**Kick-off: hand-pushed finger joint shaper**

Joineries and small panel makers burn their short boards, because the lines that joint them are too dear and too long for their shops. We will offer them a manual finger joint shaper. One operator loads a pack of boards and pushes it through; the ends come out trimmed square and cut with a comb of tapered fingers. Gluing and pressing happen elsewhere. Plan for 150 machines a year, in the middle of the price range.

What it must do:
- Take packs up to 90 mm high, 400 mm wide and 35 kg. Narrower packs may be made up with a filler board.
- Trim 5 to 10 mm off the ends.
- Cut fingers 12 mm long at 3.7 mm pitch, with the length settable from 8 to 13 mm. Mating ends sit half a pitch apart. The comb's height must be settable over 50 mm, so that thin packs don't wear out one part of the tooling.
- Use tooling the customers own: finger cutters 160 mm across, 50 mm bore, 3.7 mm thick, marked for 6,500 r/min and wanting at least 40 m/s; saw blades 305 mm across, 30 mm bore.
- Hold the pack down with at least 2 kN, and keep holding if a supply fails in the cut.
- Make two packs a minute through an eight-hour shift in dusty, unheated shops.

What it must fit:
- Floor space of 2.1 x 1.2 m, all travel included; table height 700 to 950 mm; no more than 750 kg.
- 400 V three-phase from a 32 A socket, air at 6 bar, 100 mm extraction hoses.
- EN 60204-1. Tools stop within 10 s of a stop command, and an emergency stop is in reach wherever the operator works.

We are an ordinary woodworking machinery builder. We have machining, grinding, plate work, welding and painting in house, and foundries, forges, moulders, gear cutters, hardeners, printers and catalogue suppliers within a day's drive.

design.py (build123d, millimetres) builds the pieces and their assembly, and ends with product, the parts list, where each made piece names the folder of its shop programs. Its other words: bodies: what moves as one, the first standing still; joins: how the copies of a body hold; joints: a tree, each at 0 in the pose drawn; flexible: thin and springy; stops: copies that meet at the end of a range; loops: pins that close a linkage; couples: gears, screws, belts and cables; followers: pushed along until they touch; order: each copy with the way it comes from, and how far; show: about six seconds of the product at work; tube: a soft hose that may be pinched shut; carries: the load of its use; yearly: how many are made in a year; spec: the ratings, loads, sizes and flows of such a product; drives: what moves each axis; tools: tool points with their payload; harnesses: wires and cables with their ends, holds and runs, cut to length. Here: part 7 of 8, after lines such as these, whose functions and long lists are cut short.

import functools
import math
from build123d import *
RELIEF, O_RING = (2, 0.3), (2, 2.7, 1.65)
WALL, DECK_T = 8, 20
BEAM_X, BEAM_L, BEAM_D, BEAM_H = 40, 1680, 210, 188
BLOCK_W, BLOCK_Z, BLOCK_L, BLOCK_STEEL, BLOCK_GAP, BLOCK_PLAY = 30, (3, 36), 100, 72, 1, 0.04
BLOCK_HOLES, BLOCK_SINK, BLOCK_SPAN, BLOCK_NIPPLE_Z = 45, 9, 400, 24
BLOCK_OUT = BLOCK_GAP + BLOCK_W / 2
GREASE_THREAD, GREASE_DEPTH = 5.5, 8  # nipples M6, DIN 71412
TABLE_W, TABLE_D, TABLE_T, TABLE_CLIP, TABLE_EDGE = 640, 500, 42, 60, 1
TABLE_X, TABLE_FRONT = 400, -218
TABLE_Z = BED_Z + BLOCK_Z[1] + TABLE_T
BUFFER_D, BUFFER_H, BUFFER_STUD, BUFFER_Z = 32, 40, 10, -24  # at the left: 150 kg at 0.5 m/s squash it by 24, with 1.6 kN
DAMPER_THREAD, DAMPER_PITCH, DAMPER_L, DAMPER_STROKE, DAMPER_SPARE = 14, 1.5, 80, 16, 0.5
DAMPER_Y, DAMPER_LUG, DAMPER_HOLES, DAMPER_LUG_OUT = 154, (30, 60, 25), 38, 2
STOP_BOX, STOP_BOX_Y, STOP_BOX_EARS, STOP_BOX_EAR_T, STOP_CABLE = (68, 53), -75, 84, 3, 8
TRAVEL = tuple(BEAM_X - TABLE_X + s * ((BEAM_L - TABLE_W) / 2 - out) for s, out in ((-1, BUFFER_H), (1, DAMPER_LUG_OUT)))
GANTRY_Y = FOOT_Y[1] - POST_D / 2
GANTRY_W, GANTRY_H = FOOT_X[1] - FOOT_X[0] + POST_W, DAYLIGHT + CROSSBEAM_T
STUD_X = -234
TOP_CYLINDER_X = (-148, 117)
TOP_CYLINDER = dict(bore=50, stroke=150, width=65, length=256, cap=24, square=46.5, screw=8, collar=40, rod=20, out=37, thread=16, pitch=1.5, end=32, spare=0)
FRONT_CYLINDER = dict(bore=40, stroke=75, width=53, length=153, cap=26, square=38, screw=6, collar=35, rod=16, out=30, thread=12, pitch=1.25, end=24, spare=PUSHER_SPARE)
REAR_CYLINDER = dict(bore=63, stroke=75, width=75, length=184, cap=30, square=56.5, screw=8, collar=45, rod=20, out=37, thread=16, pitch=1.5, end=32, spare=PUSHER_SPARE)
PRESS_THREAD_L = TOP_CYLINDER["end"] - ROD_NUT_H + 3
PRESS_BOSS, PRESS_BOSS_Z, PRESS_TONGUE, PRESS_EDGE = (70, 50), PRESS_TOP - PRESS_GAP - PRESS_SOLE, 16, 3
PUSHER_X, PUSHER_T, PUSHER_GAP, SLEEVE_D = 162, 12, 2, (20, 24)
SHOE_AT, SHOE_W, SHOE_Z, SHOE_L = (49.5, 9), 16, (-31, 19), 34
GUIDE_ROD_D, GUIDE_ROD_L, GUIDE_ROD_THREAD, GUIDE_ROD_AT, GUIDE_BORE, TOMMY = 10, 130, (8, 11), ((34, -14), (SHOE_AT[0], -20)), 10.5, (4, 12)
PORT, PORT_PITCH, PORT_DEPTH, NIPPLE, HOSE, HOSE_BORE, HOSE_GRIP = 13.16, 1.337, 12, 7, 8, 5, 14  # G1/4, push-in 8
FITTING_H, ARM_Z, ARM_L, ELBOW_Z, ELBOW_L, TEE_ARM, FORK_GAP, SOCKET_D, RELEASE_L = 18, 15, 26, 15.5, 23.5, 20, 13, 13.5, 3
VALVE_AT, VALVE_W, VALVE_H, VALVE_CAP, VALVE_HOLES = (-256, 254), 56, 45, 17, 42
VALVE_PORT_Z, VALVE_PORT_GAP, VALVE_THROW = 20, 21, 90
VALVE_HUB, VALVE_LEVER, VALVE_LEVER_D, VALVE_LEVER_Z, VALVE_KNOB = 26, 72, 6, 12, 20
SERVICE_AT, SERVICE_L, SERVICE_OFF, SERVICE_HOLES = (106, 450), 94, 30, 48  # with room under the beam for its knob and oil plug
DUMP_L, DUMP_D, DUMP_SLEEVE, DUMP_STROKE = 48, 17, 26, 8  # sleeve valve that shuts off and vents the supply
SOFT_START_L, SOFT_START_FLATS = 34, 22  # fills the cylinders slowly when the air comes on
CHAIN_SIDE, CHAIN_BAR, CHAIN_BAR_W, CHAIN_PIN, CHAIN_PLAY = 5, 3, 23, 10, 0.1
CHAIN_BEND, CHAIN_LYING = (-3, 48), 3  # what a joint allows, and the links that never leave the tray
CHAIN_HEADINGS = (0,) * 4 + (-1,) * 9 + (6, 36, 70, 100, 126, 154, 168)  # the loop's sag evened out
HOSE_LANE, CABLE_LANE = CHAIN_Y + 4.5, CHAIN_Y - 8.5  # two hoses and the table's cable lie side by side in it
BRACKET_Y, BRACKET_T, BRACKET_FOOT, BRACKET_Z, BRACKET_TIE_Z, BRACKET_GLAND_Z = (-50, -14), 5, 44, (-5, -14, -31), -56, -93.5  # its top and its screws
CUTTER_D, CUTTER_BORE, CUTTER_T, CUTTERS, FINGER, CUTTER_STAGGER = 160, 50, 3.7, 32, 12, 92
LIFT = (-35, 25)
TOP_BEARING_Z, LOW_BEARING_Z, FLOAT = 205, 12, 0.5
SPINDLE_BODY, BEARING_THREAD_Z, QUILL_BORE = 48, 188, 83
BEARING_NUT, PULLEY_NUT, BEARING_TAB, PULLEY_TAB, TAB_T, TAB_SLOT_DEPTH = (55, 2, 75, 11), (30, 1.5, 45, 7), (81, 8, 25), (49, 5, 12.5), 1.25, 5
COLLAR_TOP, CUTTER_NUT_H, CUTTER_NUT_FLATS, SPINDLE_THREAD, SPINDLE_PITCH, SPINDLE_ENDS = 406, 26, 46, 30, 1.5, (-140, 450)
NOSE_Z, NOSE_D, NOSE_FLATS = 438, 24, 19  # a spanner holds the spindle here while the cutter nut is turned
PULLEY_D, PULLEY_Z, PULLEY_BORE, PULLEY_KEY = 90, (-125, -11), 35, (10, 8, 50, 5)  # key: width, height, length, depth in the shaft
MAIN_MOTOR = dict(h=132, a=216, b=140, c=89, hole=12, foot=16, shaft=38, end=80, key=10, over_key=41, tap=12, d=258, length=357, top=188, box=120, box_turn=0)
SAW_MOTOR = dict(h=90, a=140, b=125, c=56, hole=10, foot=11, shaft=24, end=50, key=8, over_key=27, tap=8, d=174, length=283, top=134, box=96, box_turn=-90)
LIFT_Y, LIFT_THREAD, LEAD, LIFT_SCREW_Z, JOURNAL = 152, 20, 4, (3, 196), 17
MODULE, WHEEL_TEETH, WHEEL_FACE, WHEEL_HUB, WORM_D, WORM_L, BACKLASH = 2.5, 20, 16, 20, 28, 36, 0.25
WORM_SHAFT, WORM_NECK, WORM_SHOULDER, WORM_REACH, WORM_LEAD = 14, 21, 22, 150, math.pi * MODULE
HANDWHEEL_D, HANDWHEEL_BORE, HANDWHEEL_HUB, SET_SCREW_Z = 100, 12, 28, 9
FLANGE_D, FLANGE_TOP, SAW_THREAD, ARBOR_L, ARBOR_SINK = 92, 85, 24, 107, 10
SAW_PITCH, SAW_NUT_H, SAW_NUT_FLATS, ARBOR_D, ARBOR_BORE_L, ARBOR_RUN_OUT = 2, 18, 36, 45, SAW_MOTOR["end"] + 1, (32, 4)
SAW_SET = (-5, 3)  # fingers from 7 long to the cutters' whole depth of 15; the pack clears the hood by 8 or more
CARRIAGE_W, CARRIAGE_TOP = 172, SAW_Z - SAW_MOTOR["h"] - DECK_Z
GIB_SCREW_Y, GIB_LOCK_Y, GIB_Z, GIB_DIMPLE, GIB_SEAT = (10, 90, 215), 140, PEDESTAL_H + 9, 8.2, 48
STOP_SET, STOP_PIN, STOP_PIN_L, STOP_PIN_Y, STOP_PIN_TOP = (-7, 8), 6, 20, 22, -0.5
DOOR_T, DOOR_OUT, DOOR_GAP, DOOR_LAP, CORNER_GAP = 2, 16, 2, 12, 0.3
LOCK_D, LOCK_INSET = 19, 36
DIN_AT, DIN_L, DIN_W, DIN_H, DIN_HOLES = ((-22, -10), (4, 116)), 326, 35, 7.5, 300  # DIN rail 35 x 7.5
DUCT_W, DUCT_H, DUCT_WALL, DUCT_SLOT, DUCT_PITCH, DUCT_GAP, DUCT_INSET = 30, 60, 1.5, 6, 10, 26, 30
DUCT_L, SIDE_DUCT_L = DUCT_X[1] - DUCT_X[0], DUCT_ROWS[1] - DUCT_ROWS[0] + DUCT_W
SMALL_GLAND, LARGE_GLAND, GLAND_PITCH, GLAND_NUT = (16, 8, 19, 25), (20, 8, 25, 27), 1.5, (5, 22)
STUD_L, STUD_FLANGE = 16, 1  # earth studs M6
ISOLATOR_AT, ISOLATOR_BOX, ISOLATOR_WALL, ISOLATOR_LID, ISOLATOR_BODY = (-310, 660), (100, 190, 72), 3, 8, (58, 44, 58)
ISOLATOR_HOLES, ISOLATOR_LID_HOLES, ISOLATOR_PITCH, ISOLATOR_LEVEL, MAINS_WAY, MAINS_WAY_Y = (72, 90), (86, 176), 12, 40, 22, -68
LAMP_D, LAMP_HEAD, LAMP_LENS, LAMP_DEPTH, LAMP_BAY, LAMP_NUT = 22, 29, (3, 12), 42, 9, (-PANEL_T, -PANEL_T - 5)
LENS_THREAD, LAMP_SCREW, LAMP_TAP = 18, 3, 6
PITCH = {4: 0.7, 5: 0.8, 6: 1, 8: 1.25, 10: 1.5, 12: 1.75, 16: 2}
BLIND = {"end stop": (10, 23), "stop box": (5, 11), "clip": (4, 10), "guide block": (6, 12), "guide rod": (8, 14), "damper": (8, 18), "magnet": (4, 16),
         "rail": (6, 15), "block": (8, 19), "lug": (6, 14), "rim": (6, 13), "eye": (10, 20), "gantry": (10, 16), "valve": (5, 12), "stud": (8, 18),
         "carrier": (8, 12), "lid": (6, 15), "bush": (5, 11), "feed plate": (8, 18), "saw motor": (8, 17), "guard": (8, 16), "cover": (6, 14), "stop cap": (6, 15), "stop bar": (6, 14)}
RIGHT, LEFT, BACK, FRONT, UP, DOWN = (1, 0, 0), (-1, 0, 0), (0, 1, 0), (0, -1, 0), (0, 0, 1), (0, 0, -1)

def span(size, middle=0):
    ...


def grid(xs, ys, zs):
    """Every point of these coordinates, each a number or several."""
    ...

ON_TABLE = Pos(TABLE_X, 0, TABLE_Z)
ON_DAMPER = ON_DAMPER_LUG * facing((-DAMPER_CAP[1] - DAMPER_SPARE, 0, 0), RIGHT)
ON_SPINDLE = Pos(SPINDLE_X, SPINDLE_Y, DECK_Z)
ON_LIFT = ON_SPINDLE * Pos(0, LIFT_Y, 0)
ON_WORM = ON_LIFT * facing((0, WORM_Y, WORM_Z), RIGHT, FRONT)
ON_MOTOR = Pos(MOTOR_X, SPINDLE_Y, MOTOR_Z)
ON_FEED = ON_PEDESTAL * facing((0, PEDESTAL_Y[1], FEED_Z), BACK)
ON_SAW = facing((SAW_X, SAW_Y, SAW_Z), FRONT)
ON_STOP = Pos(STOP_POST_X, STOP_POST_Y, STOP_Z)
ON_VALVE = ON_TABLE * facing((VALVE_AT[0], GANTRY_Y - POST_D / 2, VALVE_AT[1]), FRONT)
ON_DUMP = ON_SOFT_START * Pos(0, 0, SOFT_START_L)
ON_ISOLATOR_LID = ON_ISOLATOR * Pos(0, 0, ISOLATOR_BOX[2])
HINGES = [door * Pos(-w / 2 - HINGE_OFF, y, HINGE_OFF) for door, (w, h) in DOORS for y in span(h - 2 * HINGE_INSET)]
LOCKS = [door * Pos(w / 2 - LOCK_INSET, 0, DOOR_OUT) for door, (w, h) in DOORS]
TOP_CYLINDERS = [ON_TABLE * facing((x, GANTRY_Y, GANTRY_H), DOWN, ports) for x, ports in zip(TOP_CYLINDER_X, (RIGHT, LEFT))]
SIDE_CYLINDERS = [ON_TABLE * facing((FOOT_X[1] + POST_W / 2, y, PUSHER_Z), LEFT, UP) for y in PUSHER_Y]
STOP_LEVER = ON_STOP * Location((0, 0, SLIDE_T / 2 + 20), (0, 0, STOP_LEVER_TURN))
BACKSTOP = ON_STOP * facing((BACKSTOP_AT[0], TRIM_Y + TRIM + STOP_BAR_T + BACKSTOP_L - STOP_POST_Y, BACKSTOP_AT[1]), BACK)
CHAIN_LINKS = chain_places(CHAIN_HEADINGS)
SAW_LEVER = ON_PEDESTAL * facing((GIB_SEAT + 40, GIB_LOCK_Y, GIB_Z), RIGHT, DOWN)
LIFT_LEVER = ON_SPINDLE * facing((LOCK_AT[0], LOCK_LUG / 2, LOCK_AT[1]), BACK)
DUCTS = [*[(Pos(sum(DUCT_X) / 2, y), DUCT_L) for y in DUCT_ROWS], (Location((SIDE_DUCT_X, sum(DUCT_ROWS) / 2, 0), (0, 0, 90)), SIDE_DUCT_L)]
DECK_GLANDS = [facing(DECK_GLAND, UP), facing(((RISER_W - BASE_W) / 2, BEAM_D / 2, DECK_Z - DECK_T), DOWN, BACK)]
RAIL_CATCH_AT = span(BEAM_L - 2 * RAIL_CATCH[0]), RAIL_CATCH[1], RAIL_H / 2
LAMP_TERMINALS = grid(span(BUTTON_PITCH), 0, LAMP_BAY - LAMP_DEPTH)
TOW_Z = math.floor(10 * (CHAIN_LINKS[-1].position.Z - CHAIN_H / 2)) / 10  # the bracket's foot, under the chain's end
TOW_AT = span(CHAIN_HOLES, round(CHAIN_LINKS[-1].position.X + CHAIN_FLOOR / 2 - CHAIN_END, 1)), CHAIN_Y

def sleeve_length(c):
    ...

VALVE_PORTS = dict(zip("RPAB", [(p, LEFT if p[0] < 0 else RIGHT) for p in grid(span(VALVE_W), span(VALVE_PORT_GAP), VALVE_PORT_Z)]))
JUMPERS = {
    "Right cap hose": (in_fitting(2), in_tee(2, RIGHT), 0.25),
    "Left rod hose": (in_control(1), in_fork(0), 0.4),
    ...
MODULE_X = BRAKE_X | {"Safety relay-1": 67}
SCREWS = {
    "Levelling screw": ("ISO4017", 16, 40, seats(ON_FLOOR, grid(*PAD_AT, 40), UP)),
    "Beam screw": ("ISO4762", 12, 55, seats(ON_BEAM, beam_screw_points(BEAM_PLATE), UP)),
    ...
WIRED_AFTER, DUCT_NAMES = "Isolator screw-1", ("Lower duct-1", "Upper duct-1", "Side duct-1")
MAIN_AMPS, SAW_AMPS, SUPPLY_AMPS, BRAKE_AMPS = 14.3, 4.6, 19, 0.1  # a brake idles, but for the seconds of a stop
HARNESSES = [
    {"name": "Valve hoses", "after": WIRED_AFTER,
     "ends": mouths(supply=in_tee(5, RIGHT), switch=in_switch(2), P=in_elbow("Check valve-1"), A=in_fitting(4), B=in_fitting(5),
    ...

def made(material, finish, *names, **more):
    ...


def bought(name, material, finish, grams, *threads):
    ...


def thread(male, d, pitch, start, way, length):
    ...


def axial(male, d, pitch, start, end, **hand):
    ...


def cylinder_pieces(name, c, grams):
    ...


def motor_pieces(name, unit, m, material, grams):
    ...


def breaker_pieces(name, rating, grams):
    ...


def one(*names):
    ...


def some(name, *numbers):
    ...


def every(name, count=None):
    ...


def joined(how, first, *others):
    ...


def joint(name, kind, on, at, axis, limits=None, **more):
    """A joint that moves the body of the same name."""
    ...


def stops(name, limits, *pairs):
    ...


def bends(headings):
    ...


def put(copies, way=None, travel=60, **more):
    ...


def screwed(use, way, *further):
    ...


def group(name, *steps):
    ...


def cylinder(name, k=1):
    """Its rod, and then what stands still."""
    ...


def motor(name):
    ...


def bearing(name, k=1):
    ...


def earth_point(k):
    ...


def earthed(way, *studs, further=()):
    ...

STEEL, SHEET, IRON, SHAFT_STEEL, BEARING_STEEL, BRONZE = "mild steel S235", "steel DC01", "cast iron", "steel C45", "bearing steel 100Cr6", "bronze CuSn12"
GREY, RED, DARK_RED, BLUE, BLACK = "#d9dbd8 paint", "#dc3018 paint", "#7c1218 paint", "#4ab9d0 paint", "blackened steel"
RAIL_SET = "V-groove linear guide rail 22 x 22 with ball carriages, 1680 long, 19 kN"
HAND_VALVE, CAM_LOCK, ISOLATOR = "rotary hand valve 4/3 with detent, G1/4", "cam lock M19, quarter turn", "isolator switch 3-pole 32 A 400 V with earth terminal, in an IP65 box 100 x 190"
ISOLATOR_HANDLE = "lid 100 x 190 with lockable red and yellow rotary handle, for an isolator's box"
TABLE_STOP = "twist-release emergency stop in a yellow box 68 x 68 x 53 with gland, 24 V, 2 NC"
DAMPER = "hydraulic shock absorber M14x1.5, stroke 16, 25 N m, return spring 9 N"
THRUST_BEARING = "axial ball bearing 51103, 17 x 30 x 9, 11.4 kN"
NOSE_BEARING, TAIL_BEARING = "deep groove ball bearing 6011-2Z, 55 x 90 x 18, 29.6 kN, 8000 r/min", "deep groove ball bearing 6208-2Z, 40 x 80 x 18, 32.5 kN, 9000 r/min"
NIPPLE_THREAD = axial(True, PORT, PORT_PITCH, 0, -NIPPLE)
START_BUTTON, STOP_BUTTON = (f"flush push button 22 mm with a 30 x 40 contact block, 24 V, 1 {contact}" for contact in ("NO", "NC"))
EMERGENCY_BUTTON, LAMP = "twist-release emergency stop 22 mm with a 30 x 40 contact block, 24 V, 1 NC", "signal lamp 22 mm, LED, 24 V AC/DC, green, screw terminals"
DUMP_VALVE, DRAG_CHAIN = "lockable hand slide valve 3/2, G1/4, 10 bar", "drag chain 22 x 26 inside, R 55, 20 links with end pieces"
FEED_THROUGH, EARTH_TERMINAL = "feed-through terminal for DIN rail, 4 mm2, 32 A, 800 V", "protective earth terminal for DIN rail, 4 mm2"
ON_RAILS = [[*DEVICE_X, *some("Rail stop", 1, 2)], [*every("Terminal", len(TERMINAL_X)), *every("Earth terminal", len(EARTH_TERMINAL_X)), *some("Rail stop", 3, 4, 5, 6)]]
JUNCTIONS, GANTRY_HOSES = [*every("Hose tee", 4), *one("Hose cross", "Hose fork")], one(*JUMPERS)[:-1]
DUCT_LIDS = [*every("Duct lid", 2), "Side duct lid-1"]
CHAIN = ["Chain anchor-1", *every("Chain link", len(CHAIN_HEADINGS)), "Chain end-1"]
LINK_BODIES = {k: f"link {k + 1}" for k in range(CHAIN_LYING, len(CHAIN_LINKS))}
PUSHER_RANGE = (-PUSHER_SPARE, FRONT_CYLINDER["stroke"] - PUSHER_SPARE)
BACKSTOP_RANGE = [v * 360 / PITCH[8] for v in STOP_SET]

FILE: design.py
OPENED = {"valve": VALVE_THROW, "top clamp": TOP_CYLINDER["stroke"], "front clamp": PUSHER_RANGE[1], "rear clamp": PUSHER_RANGE[1]}
LOCKS_OFF = dict.fromkeys(("lift lock", "saw lock", "stop lock"), 90)
SETTINGS = {"lift wheel": 20 * 360 * WHEEL_TEETH / LEAD, "saw wheel": -4 * 360 / LEAD, "stop bar": -4}
DOOR_SWING, OUT_OF_BOX = 150, ([0, 0, -120], [-150, 0, 0])

# Supplies
#   400 V 3 ph 50 Hz, 19 A: cord, isolator Q1, comb busbar; breaker F1 and starter K1 to the main motor (7.5 kW, 14.3 A); F2 and K2 to the saw motor (2.2 kW, 4.6 A); F3 to the supply G1;
#     from two phases behind F1 and F2, the brakes U1 and U2, which stop spindle and saw within 10 s once their starter's break contact has closed
#   24 V DC, 2.5 A: G1, the supply's pressure switch (opens under 5.2 bar), rear door switch, the output of the safety relay K3, the panel's emergency stop,
#     then for each starter its stop button, start button with holding contact, coil, its brake's contact and overload contact;
#     G1, K3, and from it two channels through the drag chain to the table's emergency stop;
#     G1, the clamping line's pressure switch (shuts over 5.2 bar), clamp lamp; the tools run on between packs
#   Earth: the cord, through the isolator's earth terminal, to a stud in the switch box; from further studs to the terminal rail (motors, G1 and its 0 V) and to both doors; the saw's carriage and guard through its motor's bare feet
#   Air, 6 bar: dump valve, soft start, service unit, tee (to the supply's pressure switch), drag chain, check valve, hand valve;
#     port A to the four cap ends and back through the chain to the clamping line's pressure switch, port B to the four rod ends, port R to the throttling silencer.
#     With the supply dumped, a throw of the lever each way lets the beam down and vents the cylinders
product = {
    "name": "Manual finger joint shaper",
    "yearly": 150,
    "pieces": {
        **made(STEEL, GREY, "Deck", threads=[thread(False, SMALL_GLAND[0], GLAND_PITCH, (place.position.X, place.position.Y, 0), DOWN, DECK_T) for place in DECK_GLANDS]),
        **made(STEEL, GREY, "Front wall", "Left wall", "Right wall", "Rear stile", "Hinge stile", "Bulkhead", "Foot pad", "Tension lug", "Motor ledge", "Beam bed", "Beam web", "Beam floor",
               "Beam rib", "Left beam end", "Right beam end", "Riser", "Motor plate", "Feed plate", "Stop guide", "Worm case lid"),
        **made(SHAFT_STEEL, "steel", "Guide rod", threads=[axial(True, GUIDE_ROD_THREAD[0], PITCH[8], -GUIDE_ROD_THREAD[1], -RELIEF[0])]),
        **made(SHAFT_STEEL, GREY, "End stop"),
        **made(SHEET, GREY, "Side door", "Rear door", "Button panel", "Switch box"),
        **made(SHEET, BLUE, "Bed cover"),
        **made(SHEET, RED, "Guard back", "Guard band", "Guard chute", "Guard cover", "Belt guard", "Belt guard end", "Belt guard step", "Pulley guard", "Pulley guard end"),
        **made(STEEL, RED, "Guard pillar", "Dust spigot", "Stop flange", "Stop post"),
        **made(STEEL, RED, "Pusher shoe", threads=[thread(False, 8, PITCH[8], (*GUIDE_ROD_AT[1], SHOE_L), DOWN, BLIND["guide rod"][1])]),
        **made(STEEL, BLACK, "Front pusher", threads=[thread(False, 8, PITCH[8], (*GUIDE_ROD_AT[0], 0), DOWN, PUSHER_T)]),
        **made(STEEL, DARK_RED, "Hood", "Hood roof", "Roof lug", "Hood floor"),
        **made(STEEL, "black paint", "Chain tray"),
        **made(STEEL, "black paint", "Chain bracket", threads=[thread(False, SMALL_GLAND[0], GLAND_PITCH, (TABLE_W / 2, CABLE_LANE, BRACKET_GLAND_Z), RIGHT, BRACKET_T)]),
        **made(STEEL, BLACK, "Damper lug", threads=[thread(False, DAMPER_THREAD, DAMPER_PITCH, (0, 0, 0), LEFT, DAMPER_LUG[0])]),
        **made(STEEL, BLACK, "Rear pusher", "Guide block", "Stop bar", "Stop slide", "Lift carrier", "Setting lug", "Belt guide plate", "Belt guide pillar"),
        **made(IRON, GREY, "Gantry", threads=[thread(False, 8, 1.25, (STUD_X, GANTRY_Y, GANTRY_H), DOWN, BLIND["stud"][1])]),
        **made(STEEL, BLACK, "Front sleeve", threads=[axial(False, FRONT_CYLINDER["thread"], FRONT_CYLINDER["pitch"], sleeve_length(FRONT_CYLINDER) - FRONT_CYLINDER["end"], sleeve_length(FRONT_CYLINDER))]),
        **made(STEEL, BLACK, "Rear sleeve", threads=[axial(False, REAR_CYLINDER["thread"], REAR_CYLINDER["pitch"], sleeve_length(REAR_CYLINDER) - REAR_CYLINDER["end"], sleeve_length(REAR_CYLINDER))]),
        **made(STEEL, "zinc steel", "Stop cap"),
        **made("galvanised steel DX51D", "zinc steel", "Switch plate"),
        **made(IRON, "polished steel", "Table"),
        **made(IRON, RED, "Pressure beam", threads=[thread(False, TOP_CYLINDER["thread"], TOP_CYLINDER["pitch"], p, DOWN, PRESS_THREAD_L) for p in grid(TOP_CYLINDER_X, 0, PRESS_BOSS_Z)]),
        **made(IRON, GREY, "Spindle housing", "Worm case", "Saw pedestal"),
        **made(IRON, GREY, "Saw carriage", threads=[thread(False, 8, 1.25, p, LEFT, CARRIAGE_W / 2 - GIB_SEAT) for p in grid(CARRIAGE_W / 2, GIB_SCREW_Y, GIB_Z)]),
        **made(IRON, "cast iron", "Motor pulley", "Worm bush", "Gib"),
        **made(SHAFT_STEEL, "steel", "Quill", "Spindle pulley", "Pulley spacer", "Worm", "Lift screw", "Feed screw"),
        **made(SHAFT_STEEL, BLACK, "Top lid", "Bottom lid", "Flinger", "Cutter collar", "Saw flange", "Lift collar"),
        **made(SHAFT_STEEL, "steel", "Spindle", threads=[axial(True, SPINDLE_THREAD, SPINDLE_PITCH, COLLAR_TOP, NOSE_Z, left=True), axial(True, SPINDLE_THREAD, SPINDLE_PITCH, SPINDLE_ENDS[0], PULLEY_Z[0]),
                                                         axial(True, *BEARING_NUT[:2], BEARING_THREAD_Z, TOP_BEARING_Z - 1)]),
        **made(SHAFT_STEEL, BLACK, "Cutter nut", threads=[axial(False, SPINDLE_THREAD, SPINDLE_PITCH, 0, CUTTER_NUT_H, left=True)]),
        **made(SHAFT_STEEL, BLACK, "Saw arbor", threads=[axial(True, SAW_THREAD, SAW_PITCH, FLANGE_TOP, ARBOR_L)]),
        **made(SHAFT_STEEL, BLACK, "Saw nut", threads=[axial(False, SAW_THREAD, SAW_PITCH, 0, SAW_NUT_H)]),
        **made(BRONZE, "bronze", "Worm wheel", "Lift nut", "Feed nut"),
        **made("rubber NBR", "black rubber", "Pressure sole"),
        **made("card", "card", "Worm case gasket"),
        **made("PA12", "black plastic", "Slot liner"),

        **{use: {"bought": f"{standard} M{d}x{length}", "finish": BLACK} for use, (standard, d, length, _) in SCREWS.items()},
        "Levelling nut": {"bought": "ISO4035 M16"},
        "Stud nut": {"bought": "ISO4035 M8"},
        "Gib nut": {"bought": "ISO4035 M8"},
        "Setting nut": {"bought": "ISO4035 M8"},
        "Tow nut": {"bought": "ISO10511 M4"},
        "Tension nut": {"bought": "ISO4035 M12"},
        "Front rod nut": {"bought": "ISO4035 M12x1.25"},
        "Rear rod nut": {"bought": "ISO4035 M16x1.5"},
        "Top rod nut": {"bought": "ISO4035 M16x1.5"},
        "Damper nut": {"bought": "ISO4035 M14x1.5"},
        "Backstop nut": {"bought": "ISO4035 M8"},
        "Motor plate washer": {"bought": "ISO7089 M12"},
        "Motor plate lock washer": bought("spring lock washer M12, DIN 127 B, 12.2 x 21.1 x 2.5", "zinc steel", "zinc steel", 3.8),
        "Main motor washer": {"bought": "ISO7089 M10"},
        "Belt guide washer": {"bought": "ISO7089 M10"},
        "Saw motor washer": {"bought": "ISO7089 M8"},
        "Cable gland": {"bought": "GLAND M16", "finish": "black plastic"},
        "Earth washer": {"bought": "ISO7089 M6"},
        "Earth lock washer": bought("spring lock washer M6, DIN 127 B, 6.1 x 11.8 x 1.6", "zinc steel", "zinc steel", 0.9),
        "Earth nut": {"bought": "ISO4032 M6"},
        "Tongue nut": {"bought": "ISO4032 M4"},
        "Clinch nut": {"bought": "CLINCH M6"},
        "Pedestal dowel": {"bought": "ISO2338 8x30"},
        "Block dowel": {"bought": "ISO2338 8x24"},
        "Beam dowel": {"bought": "ISO2338 10x32"},
        "Gantry dowel": {"bought": "ISO2338 8x24"},
        "Worm case dowel": {"bought": "ISO2338 6x30"},
        "Lift screw seal": {"bought": "ORING 18x2"},
        "Worm seal": {"bought": "ORING 10x2"},
        "Stop pin": bought("slotted spring pin 6 x 20, ISO 8752", "spring steel", BLACK, 3),
        "Lift collar pin": bought("slotted spring pin 6 x 30, ISO 8752", "spring steel", BLACK, 4),
        "Feed bush": bought("sintered bronze bush 14 x 20 x 20", "sintered bronze", "bronze", 21),
        "Bearing tab washer": bought("tab washer MB11, DIN 5406", SHEET, "steel", 20),
        "Pulley tab washer": bought("tab washer MB6, DIN 5406", SHEET, "steel", 8),

        "Cutter lock washer": bought("internal tab washer 30 x 50 x 1.2, DIN 462", SHEET, BLACK, 12),
        "Saw lock washer": bought("internal tab washer 24 x 42 x 1, DIN 462", SHEET, BLACK, 7),
        "Grease nipple": bought("straight grease nipple M6, 7 across flats", "mild steel", "zinc steel", 3, axial(True, 6, 1, 0, -GREASE_THREAD)),
        "Top bearing inner ring": bought(NOSE_BEARING, BEARING_STEEL, "steel", 140),
        "Top bearing outer ring": bought(NOSE_BEARING, BEARING_STEEL, "steel", 260),
        "Bottom bearing inner ring": bought(TAIL_BEARING, BEARING_STEEL, "steel", 125),
        "Bottom bearing outer ring": bought(TAIL_BEARING, BEARING_STEEL, "steel", 255),
        "Bearing shim": bought("bearing shim washer 82 x 90 x 0.15", "spring steel", "steel", 1.3),
        "Wave spring": bought("wave spring washer for ball bearings 72 x 79 x 0.6, 4.5 high free, 300 N at 2", "spring steel", BLACK, 4) | {"flexible": True},
        "Quill wiper": bought("press-in rod wiper 120 x 130 x 7/10, NBR", "rubber NBR", "black rubber", 15),
        "Thrust bearing seat": bought(THRUST_BEARING, "bearing steel 100Cr6", "ground steel", 16),
        "Thrust bearing washer": bought(THRUST_BEARING, "bearing steel 100Cr6", "ground steel", 10),
        "Bearing nut": bought("slotted lock nut KM11, M55x2", SHAFT_STEEL, BLACK, 160, axial(False, *BEARING_NUT[:2], 0, BEARING_NUT[3])),
        "Pulley nut": bought("slotted lock nut KM6, M30x1.5", SHAFT_STEEL, BLACK, 43, axial(False, *PULLEY_NUT[:2], 0, PULLEY_NUT[3])),
        "Pulley key": bought("parallel key DIN6885 A 10 x 8 x 50, steel C45", SHAFT_STEEL, "steel", 30),
        "Wheel key": bought("parallel key DIN6885 A 5 x 5 x 16, steel C45", SHAFT_STEEL, "steel", 3),
        "Plate spacer": bought("spacer sleeve 6.4 x 12 x 6", "mild steel", "zinc steel", 4),
        "Rail": bought(RAIL_SET, "bearing steel", "chrome", 5550, *[thread(False, 5, 0.8, p, BACK, 15) for p in grid(*RAIL_CATCH_AT)]),
        "Rail block": bought(RAIL_SET, "bearing steel", "ground steel", 520,
                             *[thread(False, 6, 1, (x, -BLOCK_OUT, BLOCK_NIPPLE_Z), way, GREASE_DEPTH) for x, way in zip(span(BLOCK_L), (RIGHT, LEFT))]),
        "Buffer": bought("cellular polyurethane buffer 32 x 40, 60 J, stud M6 x 10", "rubber PU", "black rubber", 25, axial(True, 6, 1, 0, -BUFFER_STUD)),
        "Damper": bought(DAMPER, SHAFT_STEEL, BLACK, 70, axial(True, DAMPER_THREAD, DAMPER_PITCH, 0, 8 - DAMPER_L)),
        "Damper rod": bought(DAMPER, "chromed steel C45", "chrome", 9),
        "Table magnet": bought("neodymium pot magnet 20 x 6, countersunk for M4, 100 N", "mild steel", "nickel", 13),
        "Table handle": bought("bridge handle 94, for M6", "PA6-GF30", "black plastic", 45),
        "Handwheel": bought("disc handwheel 100 with handle, bore 12", "bakelite", "black plastic", 260, thread(False, 6, 1, (HANDWHEEL_BORE / 2, 0, SET_SCREW_Z), RIGHT, 9)),
        "Stop lock lever": bought("adjustable clamping lever M8 x 20, lever 63 mm, zinc", "zinc", "black paint", 80, axial(True, 8, 1.25, 0, -20)),
        "Saw lock lever": bought("adjustable clamping lever M8 x 40, lever 63 mm, zinc", "zinc", "black paint", 88, axial(True, 8, 1.25, 0, -40)),
        "Lift lock lever": bought("adjustable clamping lever M12 x 40, lever 92 mm, zinc", "zinc", "black paint", 220, axial(True, 12, 1.75, 0, -40)),
        "Finger cutter": bought("finger joint cutter 160 x 50 x 3.7, 2 carbide teeth", "tool steel O1", BLACK, 270),
        "Saw blade": bought("carbide-tipped saw blade 305 x 30 x 3.2, 48 teeth, non-stick coated", "tool steel O1", RED, 1150),
        "Hogger": bought("segment hogger 302 x 30 x 18, light alloy body, 24 carbide teeth, non-stick coated", "aluminium", RED, 2000),
        "Belt": bought("endless flat belt 40 x 3 x 1000, polyamide core", "rubber", "#3c6e4a plastic", 145),
        **motor_pieces("Main motor", "IEC foot motor 132S B3, aluminium, 7.5 kW, 2900 rpm, 400 V", MAIN_MOTOR, "aluminium", (39200, 1300, 4500)),
        **motor_pieces("Saw motor", "IEC foot motor 90L B3, aluminium, 2.2 kW, 2870 rpm, 400 V", SAW_MOTOR, "aluminium", (13250, 450, 1300)),
        **cylinder_pieces("Top cylinder", TOP_CYLINDER, (270, 230, 650, 70)),
        **cylinder_pieces("Front cylinder", FRONT_CYLINDER, (190, 90, 310, 25)),
        **cylinder_pieces("Rear cylinder", REAR_CYLINDER, (430, 180, 600, 55)),
        "Hand valve": bought(HAND_VALVE, "aluminium", "#d8d4bc paint", 420, *[thread(False, PORT, PORT_PITCH, p, way, -PORT_DEPTH) for p, way in VALVE_PORTS.values()],
                             *[thread(False, 5, 0.8, p, DOWN, 15) for p in grid(span(VALVE_HOLES), VALVE_HOLES / 2, VALVE_H)]),
        "Valve hub": bought(HAND_VALVE, "zinc", "black paint", 70, thread(False, VALVE_LEVER_D, 1, (0, 0, VALVE_LEVER_Z), RIGHT, VALVE_HUB / 2)),
        "Valve lever": bought(HAND_VALVE, "mild steel", "chrome", 16,
                              *[thread(True, VALVE_LEVER_D, 1, (x, 0, VALVE_LEVER_Z), way, VALVE_HUB / 2 + 2) for x, way in ((0, RIGHT), (VALVE_LEVER, LEFT))]),
        "Valve knob": bought(HAND_VALVE, "bakelite", "black plastic", 5, thread(False, VALVE_LEVER_D, 1, (VALVE_LEVER, 0, VALVE_LEVER_Z), LEFT, VALVE_KNOB / 2 - 0.5)),
        "Straight fitting": bought("push-in pneumatic fitting G1/4, 8 mm tube, straight, 10 bar", "brass", "nickel", 18, NIPPLE_THREAD),
        "Elbow": bought("push-in elbow fitting G1/4, 8 mm tube", "PBT-GF30", "black plastic", 22, NIPPLE_THREAD),
        "Flow control": bought("one-way flow control valve G1/4, 8 mm tube, banjo", "PBT-GF30", "black plastic", 38, NIPPLE_THREAD),
        "Hose tee": bought("push-in tee fitting, 8 mm tube", "PBT-GF30", "black plastic", 12),
        **{name: {"bought": "PU hose 8x5, cut to length", "material": "TPU", "finish": "black plastic", "tube": HOSE} for name in JUMPERS},
        "Pressure switch": bought("pressure switch 1 to 10 bar, 24 V, bulkhead G1/4, push-in 8 mm", "PBT-GF30", "black plastic", 70, axial(True, PORT, PORT_PITCH, 0, -FITTING_H)),
        "Pressure switch nut": bought("hex lock nut G1/4, 17 across flats, 4 high", "brass", "nickel", 4, axial(False, PORT, PORT_PITCH, 0, 4)),
        "Dump valve": bought(DUMP_VALVE, "brass", "nickel", 70, NIPPLE_THREAD, axial(False, PORT, PORT_PITCH, DUMP_L, DUMP_L - PORT_DEPTH)),
        "Dump sleeve": bought(DUMP_VALVE, "aluminium", "blue paint", 20),
        "Check valve": bought("push-in elbow fitting with check valve G1/4, 8 mm tube, 10 bar", "PBT-GF30", "black plastic", 26, NIPPLE_THREAD),
        "Soft start valve": bought("in-line soft start valve G1/4, 10 bar", "brass", "nickel", 85, NIPPLE_THREAD, axial(False, PORT, PORT_PITCH, SOFT_START_L, SOFT_START_L - PORT_DEPTH)),
        "Silencer": bought("exhaust throttle with sintered silencer G1/4, 10 bar", "brass", "nickel", 16, NIPPLE_THREAD),
        "Hose cross": bought("push-in cross fitting, 8 mm tube", "PBT-GF30", "black plastic", 16),
        "Hose fork": bought("push-in Y fitting, 8 mm tube", "PBT-GF30", "black plastic", 12),
        "Service unit": bought("air filter-regulator with oiler G1/4, 800 L/min, 10 bar", "aluminium", "black paint", 520,
                               *[thread(False, PORT, PORT_PITCH, (x, 0, SERVICE_OFF), way, PORT_DEPTH) for x, way in zip(span(SERVICE_L), (RIGHT, LEFT))]),
        **{name: bought(DRAG_CHAIN, "PA6-GF30", "black plastic", grams) for name, grams in (("Chain anchor", 25), ("Chain link", 20), ("Chain end", 28))},
        "Hinge pin": bought("lift-off flag hinge 12 x 60", STEEL, GREY, 50),
        "Hinge socket": bought("lift-off flag hinge 12 x 60", STEEL, GREY, 20),
        "Door seal": bought("self-adhesive EPDM sponge tape 10 x 3, cut to length", "foam", "black rubber", 6),
        "Lock barrel": bought(CAM_LOCK, "zinc", "chrome", 45, axial(True, LOCK_D, 1, 0, -DOOR_OUT - WALL)),
        "Lock cam": bought(CAM_LOCK, "mild steel", "zinc steel", 30),
        "Lock nut": bought("hex lock nut M19x1, 22 across flats, 2.5 high", "brass", "nickel", 3, axial(False, LOCK_D, 1, 0, 2.5)),
        "DIN rail": bought(f"DIN rail 35 x 7.5, {DIN_L} long", "mild steel", "zinc steel", 115),
        **breaker_pieces("Main", "D20", 335),
        **breaker_pieces("Saw", "D10", 335),
        **breaker_pieces("Control", "C2", 215),
        "Comb busbar": bought("insulated fork busbar, 3-phase, 10 mm2 copper, 63 A 400 V, pitch 18, 8 poles, with end caps", "PC V0", "grey plastic", 70),
        "Control supply": bought("rail power supply 400 V to 24 V 2.5 A 60 W, three output clamps a pole", "PC V0", "grey plastic", 330),
        "Safety relay": bought("emergency stop relay for DIN rail, 24 V DC, two channels with cross-fault detection, automatic reset, 22.5 wide", "PA6 V0", "yellow plastic", 160),
        **{f"{name} starter": bought(f"contactor 3-pole {amps} A, 1 NO + 1 NC, coil 24 V DC, with thermal overload relay {relay} A set to {setting} A, clamps for two wires", "PA6 V0", "dark grey plastic", grams)
           for name, amps, relay, setting, grams in (("Main", 25, "12 to 18", MAIN_AMPS, 680), ("Saw", 9, "4 to 6", SAW_AMPS, 620))},
        "Main brake": bought("DC injection brake module for DIN rail, 400 V, 36 A, for motors to 7.5 kW", "PC V0", "grey plastic", 420),
        "Saw brake": bought("DC injection brake module for DIN rail, 400 V, 12 A, for motors to 2.2 kW", "PC V0", "grey plastic", 350),
        "Terminal": bought(FEED_THROUGH, "PA6 V0", "grey plastic", 5),
        "Terminal bar": bought(FEED_THROUGH, "brass", "nickel", 5),
        "Earth terminal": bought(EARTH_TERMINAL, "PA6 V0", "#9fc131 plastic", 5),
        "Earth terminal bar": bought(EARTH_TERMINAL, "brass", "nickel", 11),
        "Rail stop": bought("end bracket for DIN rail, 8 wide", "PA6 V0", "grey plastic", 8),
        **{f"{name} duct": bought(f"slotted wiring duct {DUCT_W} x {DUCT_H}, {length} long, for the {name.lower()} row", "PVC", "grey plastic", length // 5)
           for name, (_, length) in zip(("Lower", "Upper", "Side"), DUCTS)},
        **{name: bought(f"lid for a wiring duct {DUCT_W}, {length} long", "PVC", "grey plastic", length // 20) for name, length in (("Duct lid", DUCT_L), ("Side duct lid", SIDE_DUCT_L))},
        "Cable clip": bought("nylon P-clip 8 mm, 10 wide, M4, black", "PA6", "black plastic", 1),
        "Table cable clip": bought("nylon P-clip 8 mm, 10 wide, M4, black", "PA6", "black plastic", 1),
        "Motor cable clip": bought("nylon P-clip 10 mm, 10 wide, M4, black", "PA6", "black plastic", 1),
        "Supply gland": bought("cable gland M20x1.5, 6 to 12 mm", "PA6", "black plastic", 10, axial(True, LARGE_GLAND[0], GLAND_PITCH, 0, -LARGE_GLAND[1])),
        "Gland nut": bought("gland lock nut M16x1.5, 22 across flats, 5 high", "PA6", "black plastic", 1, axial(False, SMALL_GLAND[0], GLAND_PITCH, 0, GLAND_NUT[0])),
        "Supply grommet": bought("membrane grommet for a 25 hole and a 3 mm panel, pierced by the wires", "rubber", "black rubber", 2),
        "Cable bush": bought("snap-in cable bush for a 24 hole, 10 mm wall", "PA6", "black plastic", 2),
        "Earth stud": bought("weld stud M6 x 16, ISO 13918 PT, steel 4.8, copper plated", STEEL, "copper", 4, axial(True, 6, 1, 2, STUD_L)),
        "Door switch": bought("tongue interlock switch 96 x 31 x 31, 24 V, 2 NC", "PA6-GF30", "red plastic", 110),
        "Door tongue": bought("angled tongue for a guard interlock, 16 x 3", "stainless steel 304", "steel", 30),
        "Isolator": bought(ISOLATOR, "PC V0", "grey plastic", 480, thread(False, LARGE_GLAND[0], GLAND_PITCH, (0, ISOLATOR_BOX[1] / 2, ISOLATOR_LEVEL), FRONT, LARGE_GLAND[1]),
                           *[thread(False, 4, PITCH[4], p, DOWN, 12) for p in grid(*map(span, ISOLATOR_LID_HOLES), ISOLATOR_BOX[2])]),
        "Isolator lid": bought(ISOLATOR_HANDLE, "PC V0", "grey plastic", 110),
        "Isolator knob": bought(ISOLATOR_HANDLE, "PA6 V0", "red plastic", 25),
        "Table stop box": bought(TABLE_STOP, "PC V0", "yellow plastic", 150, thread(False, 22, 1.5, (0, 0, -STOP_BOX[0] / 2), RIGHT, 18)),
        "Table emergency stop": bought(TABLE_STOP, "PA6", "red plastic", 40, axial(True, 22, 1.5, 0, -18)),
        "Start button": bought(START_BUTTON, "PA6", "green plastic", 18, axial(True, 22, 1.5, 0, -18)),
        "Stop button": bought(STOP_BUTTON, "PA6", "red plastic", 18, axial(True, 22, 1.5, 0, -18)),
        "Emergency stop": bought(EMERGENCY_BUTTON, "PA6", "red plastic", 40, axial(True, 22, 1.5, 0, -18)),
        **{f"{name} contact": bought(unit, "PA6 V0", "black plastic", 35, axial(False, 22, 1.5, 0, -6))
           for name, unit in (("Start", START_BUTTON), ("Stop", STOP_BUTTON), ("Emergency", EMERGENCY_BUTTON))},
        "Clamp lamp": bought(LAMP, "PA6", "black plastic", 11.3, axial(True, LAMP_D, 1.5, 0, -27.3), thread(False, LENS_THREAD, 1, (0, 0, LAMP_LENS[0]), DOWN, LAMP_TAP + 2),
                             *[thread(False, LAMP_SCREW, 0.5, p, UP, LAMP_TAP + 1) for p in LAMP_TERMINALS]),
        "Lamp lens": bought(LAMP, "PC", "green plastic", 3.6, thread(True, LENS_THREAD, 1, (0, 0, LAMP_LENS[0]), DOWN, LAMP_TAP)),
        "Lamp terminal": bought(LAMP, "mild steel", "zinc steel", 1.2, axial(True, LAMP_SCREW, 0.5, 0, LAMP_TAP)),
        "Lamp nut": bought(LAMP, "PA6", "black plastic", 2, axial(False, LAMP_D, 1.5, *LAMP_NUT)),
    },
    "bodies": {
        "frame": one("Deck"),
        "table": [*one("Table", "Table handle", "Gantry", "Gantry stud", "Stud nut", "Hand valve", "Check valve", "Silencer", "Chain bracket"), *every("Tow nut", 2),
                  *one("Guide block", "Table stop box", "Table emergency stop", "Buffer", "Damper lug", "Damper", "Damper nut", "Table magnet"), *every("Table cable clip", 3), "Cable gland-8",
                  *every("Rail block", 4), *every("Block dowel", 4), *every("Setting lug", 2), *every("Setting nut", 2), *some("Grease nipple", 4, 5, 6, 7),
                  *every("Gantry dowel", 2), *every("Straight fitting", 5), *every("Flow control", 5),
                  *JUNCTIONS, *GANTRY_HOSES, *cylinder("Top")[1:], *cylinder("Top", 2)[1:], *cylinder("Front")[1:], *cylinder("Rear")[1:],
                  *[copy for use in ("Block", "Lug", "Setting", "Gantry", "Handle", "Bracket", "Tow", "Valve", "Valve cap", "Top cylinder", "Front cylinder", "Rear cylinder",
                                     "Guide block", "Stop box", "Table clip", "Damper", "Magnet") for copy in every(f"{use} screw")]],
        "damper": one("Damper rod"),
        **{body: [copy] for body, copy in zip(LINK_BODIES.values(), CHAIN[CHAIN_LYING + 1:])},
        "top clamp": [*one("Pressure beam", "Pressure sole"), *every("Top cylinder rod", 2), *every("Top rod nut", 2)],
        "front clamp": one("Front cylinder rod", "Front rod nut", "Front sleeve", "Front pusher", "Guide rod"),
        "rear clamp": [*one("Rear cylinder rod", "Rear rod nut", "Rear sleeve", "Rear pusher", "Pusher shoe", "Shoe screw"), "Guide rod-2"],
        "valve": one("Valve hub", "Valve lever", "Valve knob"),
        "air supply": one("Dump sleeve"),
        "lift": [*one("Quill", "Top lid", "Bottom lid", "Bottom bearing outer ring", "Bearing shim", "Wave spring", "Lift carrier", "Lift nut"), *every("Top bearing outer ring", 2),
                 *every("Top lid screw"), *every("Bottom lid screw"), *every("Carrier screw")],
        "spindle": [*one("Spindle", "Bottom bearing inner ring", "Bearing nut", "Pulley spacer", "Pulley key", "Spindle pulley", "Pulley nut", "Flinger", "Cutter collar", "Cutter nut"),
                    *one("Bearing tab washer", "Pulley tab washer", "Cutter lock washer"), *every("Top bearing inner ring", 2), *every("Finger cutter", CUTTERS)],
        "main motor": one("Main motor shaft", "Motor pulley", "Pulley screw"),
        "lift screw": one("Lift screw", "Lift collar", "Lift collar pin", "Worm wheel", "Wheel key", "Thrust bearing washer", "Lift screw seal"),
        "lift wheel": one("Worm", "Worm seal", "Handwheel", "Handwheel screw"),
        "lift lock": one("Lift lock lever"),
        "saw slide": [*one("Saw carriage", "Gib", "Feed nut", "Saw motor housing", "Saw motor cowl", "Guard back", "Guard band", "Guard chute", "Guard cover"), "Dust spigot-2", "Grease nipple-3",
                      *every("Guard pillar", 3), *every("Gib nut", 3), *every("Gib screw"), *every("Saw motor screw"), *every("Saw motor washer", 4), *every("Guard screw"), *every("Guard cover screw")],
        "saw": one("Saw motor shaft", "Saw arbor", "Arbor screw", "Hogger", "Saw blade", "Saw flange", "Saw lock washer", "Saw nut"),
        "saw wheel": ["Feed screw-1", "Handwheel-2", "Handwheel screw-2"],
        "saw lock": one("Saw lock lever"),
        "stop bar": [*one("Stop slide", "Stop bar"), *every("Stop bar screw")],
        "stop lock": one("Stop lock lever"),
        "backstop": one("Backstop screw"),
        "side door": [*one("Side door", "Lock barrel", "Lock nut"), *some("Hinge socket", 1, 2), *earth_point(5)],
        "side latch": ["Lock cam-1"],
        "rear door": ["Rear door-1", "Lock barrel-2", "Lock nut-2", *some("Hinge socket", 3, 4), *earth_point(6), "Door tongue-1", *every("Tongue screw"), *every("Tongue nut", 2)],
        "rear latch": ["Lock cam-2"],
        "isolator": one("Isolator knob"),
    },
    "joins": [  # the earth studs are stud-welded; all other welds are MAG fillets
        *joined("weld", "Deck-1", *one("Front wall", "Left wall", "Right wall", "Bulkhead", "Rear stile", "Hinge stile")),
        *joined("weld", "Left wall-1", *one("Front wall", "Bulkhead", "Rear stile", "Switch box"), *some("Foot pad", 1, 2)),
        *joined("weld", "Right wall-1", *one("Front wall", "Bulkhead", "Hinge stile"), *some("Foot pad", 3, 4)),
        *joined("weld", "Bulkhead-1", *one("Tension lug", "Motor ledge")),
        *[pair for web in every("Beam web", 2) for pair in joined("weld", web, *one("Beam bed", "Beam floor", "Left beam end", "Right beam end"), *every("Beam rib", 3))],
        *joined("weld", "Beam floor-1", *every("Riser", 2)),
        *joined("weld", "Front pusher-1", "Front sleeve-1"),
        *joined("weld", "Rear pusher-1", "Rear sleeve-1"),
        *joined("weld", "Hood-1", *one("Hood floor", "Dust spigot"), *every("Roof lug", 4)),
        *joined("weld", "Guard back-1", *one("Guard band", "Guard chute"), "Dust spigot-2", *every("Guard pillar", 3)),
        *[pair for pillar in every("Belt guide pillar", 2) for pair in joined("weld", pillar, *every("Belt guide plate", 2))],
        *joined("weld", "Belt guard-1", *one("Belt guard end", "Belt guard step")),
        *joined("weld", "Pulley guard-1", "Pulley guard end-1"),
        *[[stud, on, "weld"] for stud, on in zip(every("Earth stud", 6), one(*["Switch box"] * 3, "Hinge stile", "Side door", "Rear door"))],
        *joined("weld", "Stop post-1", *one("Stop flange", "Stop guide")),
        *joined("weld", "Side door-1", *some("Hinge socket", 1, 2)),
        *joined("weld", "Rear door-1", *some("Hinge socket", 3, 4)),
        *joined("glue", "Pressure beam-1", "Pressure sole-1"),
        *joined("glue", "Left wall-1", "Door seal-1"),
        *joined("press", "Spindle-1", *every("Top bearing inner ring", 2), "Bottom bearing inner ring-1"),
        *joined("press", "Lift carrier-1", "Lift nut-1"),
        *joined("press", "Lift collar pin-1", *one("Lift screw", "Lift collar")),
        *joined("press", "Saw carriage-1", "Feed nut-1"),
        *joined("press", "Stop guide-1", "Stop pin-1"),
        *[[f"{name}-1", copy, "press"] for name, ends in JUMPERS.items() for copy, _ in ends[:2]],  # a toothed collet in each push-in socket grips the hose
        *joined("press", "Deck-1", *every("Pedestal dowel", 2), *every("Worm case dowel", 2), *every("Beam dowel", 2)),
        *joined("press", "Spindle housing-1", "Quill wiper-1"),
        *joined("press", "Table-1", *every("Block dowel", 4), *every("Gantry dowel", 2)),
        *joined("press", "Feed plate-1", "Feed bush-1"),
        *joined("press", "Switch box-1", *every("Clinch nut", 4)),
        *joined("snap", "Beam floor-1", "Cable bush-1"),
        *joined("snap", "Switch box-1", "Supply grommet-1"),
        *joined("snap", "DIN rail-1", *ON_RAILS[0]),
        *joined("snap", "DIN rail-2", *ON_RAILS[1], *MODULE_X),
        *[[lid, duct, "snap"] for lid, duct in zip(DUCT_LIDS, DUCT_NAMES)],
    ],
    "joints": [
        joint("table", "slide", "frame", ON_TABLE, RIGHT, TRAVEL),
        joint("damper", "slide", "table", ON_DAMPER, RIGHT, (-DAMPER_STROKE, 0)),
        joint("top clamp", "slide", "table", TOP_CYLINDERS[0], UP, (0, TOP_CYLINDER["stroke"])),
        joint("front clamp", "slide", "table", SIDE_CYLINDERS[0], RIGHT, PUSHER_RANGE),
        joint("rear clamp", "slide", "table", SIDE_CYLINDERS[1], RIGHT, PUSHER_RANGE),
        joint("valve", "hinge", "table", ON_VALVE, FRONT, (0, VALVE_THROW), holds_by=one("Hand valve", "Valve hub")),
        joint("air supply", "slide", "frame", ON_DUMP, BACK, (0, DUMP_STROKE), holds_by=one("Dump valve", "Dump sleeve")),
        joint("lift", "slide", "frame", ON_SPINDLE, UP, LIFT, holds_by=one("Lift nut", "Lift screw")),
        joint("spindle", "hinge", "lift", ON_SPINDLE, DOWN),
        joint("main motor", "hinge", "frame", ON_MOTOR, DOWN),
        joint("lift screw", "hinge", "frame", ON_LIFT, DOWN),
        joint("lift wheel", "hinge", "frame", ON_WORM, LEFT, [v * 360 * WHEEL_TEETH / LEAD for v in LIFT], after={"lift lock": 90}),
        # A quarter turn frees each of the three lock levers; they can also be screwed right out
        joint("lift lock", "screw", "frame", LIFT_LEVER, BACK, (0, 90), pitch=1.75),
        joint("saw slide", "slide", "frame", ON_FEED, BACK, SAW_SET),
        joint("saw", "hinge", "saw slide", ON_SAW, FRONT),
        joint("saw wheel", "hinge", "frame", ON_FEED, FRONT, [v * 360 / LEAD for v in SAW_SET], after={"saw lock": 90}),
        joint("saw lock", "screw", "saw slide", SAW_LEVER, RIGHT, (0, 90), pitch=1.25),
        joint("stop bar", "slide", "frame", ON_STOP, BACK, STOP_SET, after={"stop lock": 90, "backstop": BACKSTOP_RANGE[1]}, holds_by=one("Stop lock lever", "Stop slide")),
        joint("backstop", "screw", "frame", BACKSTOP, BACK, BACKSTOP_RANGE, pitch=PITCH[8], after={"stop lock": 90, "stop bar": STOP_SET[0]}),
        joint("stop lock", "screw", "frame", STOP_LEVER, UP, (0, 90), pitch=1.25),
        # The doors have no stop, and lift off only once their earth leads are undone
        joint("side door", "hinge", "frame", HINGES[0], DOWN, (0, DOOR_SWING), after={"side latch": 90}, lifts_off=True),
        joint("side latch", "hinge", "side door", LOCKS[0], LEFT, (0, 90), holds_by=["Lock barrel-1", "Lock cam-1"]),
        joint("rear door", "hinge", "frame", HINGES[2], DOWN, (0, DOOR_SWING), after={"rear latch": 90}, lifts_off=True),
        joint("rear latch", "hinge", "rear door", LOCKS[1], BACK, (0, 90), holds_by=["Lock barrel-2", "Lock cam-2"]),
        joint("isolator", "hinge", "frame", ON_ISOLATOR_LID, DOWN, (0, 90), holds_by=one("Isolator lid", "Isolator knob")),
        *[joint(body, "hinge", LINK_BODIES.get(k - 1, "frame"), CHAIN_LINKS[k], FRONT, [a - bends(CHAIN_HEADINGS)[k] for a in CHAIN_BEND], limp=True) for k, body in LINK_BODIES.items()],
    ],
    "loops": [{"between": [LINK_BODIES[len(CHAIN_HEADINGS)], "table"], "at": list(at), "axis": list(UP)} for at in grid(*TOW_AT, TOW_Z + CHAIN_BAR / 2)],
    "stops": [
        *stops("table", TRAVEL, ["Buffer-1", "End stop-1"], ["Damper lug-1", "End stop-2"]),
        *stops("damper", (-DAMPER_STROKE, 0), *[one("Damper rod", "Damper")] * 2),
        *stops("top clamp", (0, TOP_CYLINDER["stroke"]), one("Top cylinder rod", "Top cylinder head"), one("Top cylinder rod", "Top cylinder cap")),
        *stops("front clamp", PUSHER_RANGE, one("Front cylinder rod", "Front cylinder head"), one("Front cylinder rod", "Front cylinder cap")),
        *stops("rear clamp", PUSHER_RANGE, one("Rear cylinder rod", "Rear cylinder head"), one("Rear cylinder rod", "Rear cylinder cap")),
        *stops("lift", LIFT, one("Lift nut", "Lift screw"), one("Lift nut", "Lift collar")),
        *stops("air supply", (0, DUMP_STROKE), *[one("Dump sleeve", "Dump valve")] * 2),
        *stops("saw slide", SAW_SET, one("Feed nut", "Saw pedestal"), one("Saw carriage", "Feed plate")),
        *stops("stop bar", STOP_SET, *[one("Stop slide", "Stop pin")] * 2),
    ],
    "followers": [{"joint": "damper", "between": ["Damper rod-1", "End stop-2"], "toward": 1}],
    "couples": [
        {"follows": "main motor", "drive": "spindle", "between": one("Motor pulley", "Spindle pulley"), "belt": "Belt-1"},
        {"follows": "lift screw", "drive": "lift wheel", "ratio": 1 / WHEEL_TEETH, "between": one("Worm wheel", "Worm")},
        {"follows": "lift", "drive": "lift screw", "ratio": LEAD / 360, "between": one("Lift nut", "Lift screw")},
        {"follows": "saw slide", "drive": "saw wheel", "ratio": LEAD / 360, "between": one("Feed nut", "Feed screw")},
    ],
    "drives": [  # spindle and saw are braked to a stop by direct current, and turn freely at rest
        {"joint": "spindle", "by": one("Main motor housing", "Main motor shaft"), "rated": 12.3, "peak": 27, "speed": 34800, "brake": False},
        {"joint": "saw", "by": one("Saw motor housing", "Saw motor shaft"), "rated": 7.3, "peak": 16, "speed": 17220, "brake": False},
        {"joint": "top clamp", "by": one("Top cylinder cap", "Top cylinder rod"), "rated": 2350, "peak": 3140, "speed": 60},  # both cylinders, at 6 and 8 bar; throttled to land 0.85 s after the lever, when the pushers (0.38 s) have shut
        {"joint": "front clamp", "by": one("Front cylinder head", "Front cylinder rod"), "rated": 750, "peak": 1000, "speed": 200},
        {"joint": "rear clamp", "by": one("Rear cylinder cap", "Rear cylinder rod"), "rated": 1870, "peak": 2490, "speed": 200},
    ],
    "tools": [{"on": "Table-1", "at": [TABLE_X, 0, TABLE_Z], "payload_kg": 40}],
    "carries": [{"on": ["Table-1"], "newtons": 400}],
    "harnesses": HARNESSES,
    "order": [
        put("Deck-1"), put("Bulkhead-1", DOWN), put(one("Tension lug", "Motor ledge"), BACK),
        group("switch box", put("Switch box-1"), put(every("Clinch nut", 4), RIGHT), *earthed(FRONT, 1, 2, 3)),
        group("left wall", put("Left wall-1"), put("@switch box", RIGHT)),
        put("@left wall", LEFT, 200), put("Right wall-1", RIGHT), put("Front wall-1", FRONT), put(one("Rear stile", "Hinge stile"), BACK),
        put(every("Foot pad", 4), DOWN), *earthed(FRONT, 4, further=[[-60, 0, 0], [0, 80, 0]]),
        *[put(some(name, *pair), path=[[0, 0, 42], [0, y, 0], [0, 0, -150]]) for name in ("Levelling nut", "Levelling screw") for pair, y in (((1, 3), 100), ((2, 4), -100))],
        put("Slot liner-1", DOWN, 30), screwed("Liner screw", DOWN),

        group("beam", put("Beam bed-1"), put([*every("Beam rib", 3), *one("Left beam end", "Right beam end")], DOWN), put("Beam web-1", FRONT), put("Beam web-2", BACK),
              put("Beam floor-1", DOWN), put(every("Riser", 2), DOWN)),
        put(every("Beam dowel", 2), UP), put("@beam", UP), screwed("Beam screw", UP, [0, 0, BEAM_H]),
        *[put(copy, path=[[0, 0, 40], [-550, 0, 0]]) for copy in ("Cable bush-1", "Cable clip-4", "Clip screw-4")],

        put("Spindle housing-1", UP, 250), screwed("Housing screw", DOWN), put("Grease nipple-1", LEFT), put("Quill wiper-1", UP),
        group("cartridge", put("Spindle-1"), put(bearing("Top", 2), DOWN, 400), put("Bearing shim-1", DOWN, 400), put(bearing("Top"), DOWN, 400),
              put("Bearing tab washer-1", DOWN, 400), put("Bearing nut-1", DOWN, 400), put("Quill-1", DOWN, 400), put("Wave spring-1", DOWN, 200),
              put(bearing("Bottom"), DOWN, 200), put("Bottom lid-1", DOWN, 200), screwed("Bottom lid screw", DOWN), put("Top lid-1", UP, 220), screwed("Top lid screw", UP),
              put("Pulley spacer-1", DOWN, 200), put("Pulley key-1", RIGHT), put("Spindle pulley-1", DOWN, 150), put("Pulley tab washer-1", DOWN), put("Pulley nut-1", DOWN), put("Flinger-1", UP, 200),
              *[put(cutter, UP, 190) for cutter in every("Finger cutter", CUTTERS)], put("Cutter collar-1", UP), put("Cutter lock washer-1", UP), put("Cutter nut-1", UP)),
        put("@cartridge", UP, 400), put("Lift lock lever-1", BACK),
        group("carrier", put("Lift carrier-1"), put("Lift nut-1", DOWN)),
        group("lift screw", put("Lift screw-1"), put("Wheel key-1", RIGHT), put("Worm wheel-1", DOWN), put("Lift screw seal-1", UP, 140)),
        group("worm", put("Worm-1"), put("Worm seal-1", RIGHT, 150)),
        group("lift", put("Worm case-1"), put(one("Thrust bearing seat", "Thrust bearing washer"), UP), put("@lift screw", UP, 80),
              put("@worm", RIGHT, 110, lead=WORM_LEAD, at=list(ON_WORM.position)), put("Worm bush-1", RIGHT, 170), screwed("Worm bush screw", RIGHT),
              put("Worm case gasket-1", UP, 140), put("Worm case lid-1", UP, 140), put("Grease nipple-2", UP),
              put("@carrier", UP, 100, lead=LEAD, at=list(ON_LIFT.position)), put("Lift collar-1", UP), put("Lift collar pin-1", RIGHT), put("Handwheel-1", RIGHT), put("Handwheel screw-1", FRONT)),
        put("@lift", BACK, 350), screwed("Carrier screw", BACK), screwed("Worm case screw", UP), put(every("Worm case dowel", 2), DOWN),
        group("hood", put("Hood floor-1"), put("Hood-1", UP), put(every("Roof lug", 4), UP), put("Dust spigot-1", BACK)),
        put("@hood", BACK, 300), *[put(some("Hood screw", *pair), path=[[0, 0, 22], [x, 0, 0], [0, -140, 0], [0, 0, 20], [0, -100, 0], [0, 0, 300]]) for pair, x in (((1, 2), -12), ((3, 4), 12))],
        put("Hood roof-1", UP), screwed("Roof screw", UP),

        group("main motor", put("Motor plate-1"), put(motor("Main"), BACK), put(every("Main motor washer", 4), BACK, 15), screwed("Main motor screw", BACK),
              put("Motor pulley-1", UP, 100), screwed("Pulley screw", BACK)),
        group("pulley guard", put("Pulley guard-1"), put("Pulley guard end-1", LEFT)),
        put("@pulley guard", BACK, 560), put(some("Pulley guard screw", 1, 2), DOWN, 15),
        put("@main motor", path=[[15, 0, 0], [0, 560, 0]]), *[put(every(f"Motor plate {kind}", 4), BACK, 560) for kind in ("washer", "lock washer")], screwed("Motor plate screw", BACK, [0, 530, 0]),
        put("Belt-1", in_place="wound"),  # the slack belt is slipped over the ends of both pulleys
        put("Tension nut-1", RIGHT), screwed("Tension screw", RIGHT),
        group("belt guide", put("Belt guide plate-1"), put(every("Belt guide pillar", 2), UP), put("Belt guide plate-2", UP)),
        put("@belt guide", path=[[21, 0, 0], [0, 0, -140], [0, 240, 0], [-50, 0, 0], [0, 300, 0]]), put(every("Belt guide washer", 2), DOWN, 15), screwed("Belt guide screw", DOWN),
        group("belt guard", put("Belt guard-1"), put("Belt guard end-1", RIGHT), put("Belt guard step-1", LEFT)),
        put("@belt guard", path=[[0, 0, -120], [0, 20, 0], [0, 0, -20], [0, 220, 0], [-30, 0, 0], [0, 300, 0]]), screwed("Belt guard screw", DOWN),
        put("Pulley guard-2", BACK, 420), put(some("Pulley guard screw", 3, 4), DOWN, 15),

        put("Saw pedestal-1", UP), screwed("Pedestal screw", UP), put(every("Pedestal dowel", 2), UP),
        group("carriage", put("Saw carriage-1"), put("Feed nut-1", DOWN), put("Grease nipple-3", LEFT)),
        group("feed plate", put("Feed plate-1"), put("Feed bush-1", BACK)),
        put("@carriage", BACK, 320), put("Gib-1", BACK, 320), screwed("Gib screw", RIGHT), put(every("Gib nut", 3), RIGHT, 15), put("Saw lock lever-1", RIGHT, 40),
        put("Feed screw-1", BACK, 100, lead=LEAD, at=list(ON_FEED.position)), put("@feed plate", BACK), screwed("Feed plate screw", BACK), put("Handwheel-2", BACK), put("Handwheel screw-2", RIGHT, 15),
        *[group(f"foot screw-{k}", put(f"Saw motor screw-{k}"), put(f"Saw motor washer-{k}", DOWN)) for k in range(1, 5)],
        put(motor("Saw"), UP, 400), *[put(f"@foot screw-{k}", path=[[0, 0, 23.6], [x, 0, 0], [0, 400, 0]]) for k, x in enumerate((-30, -30, 30, 30), 1)],
        group("saw guard", put("Guard back-1"), put(every("Guard pillar", 3), FRONT), put("Guard band-1", FRONT), put("Guard chute-1", FRONT), put("Dust spigot-2", BACK)),
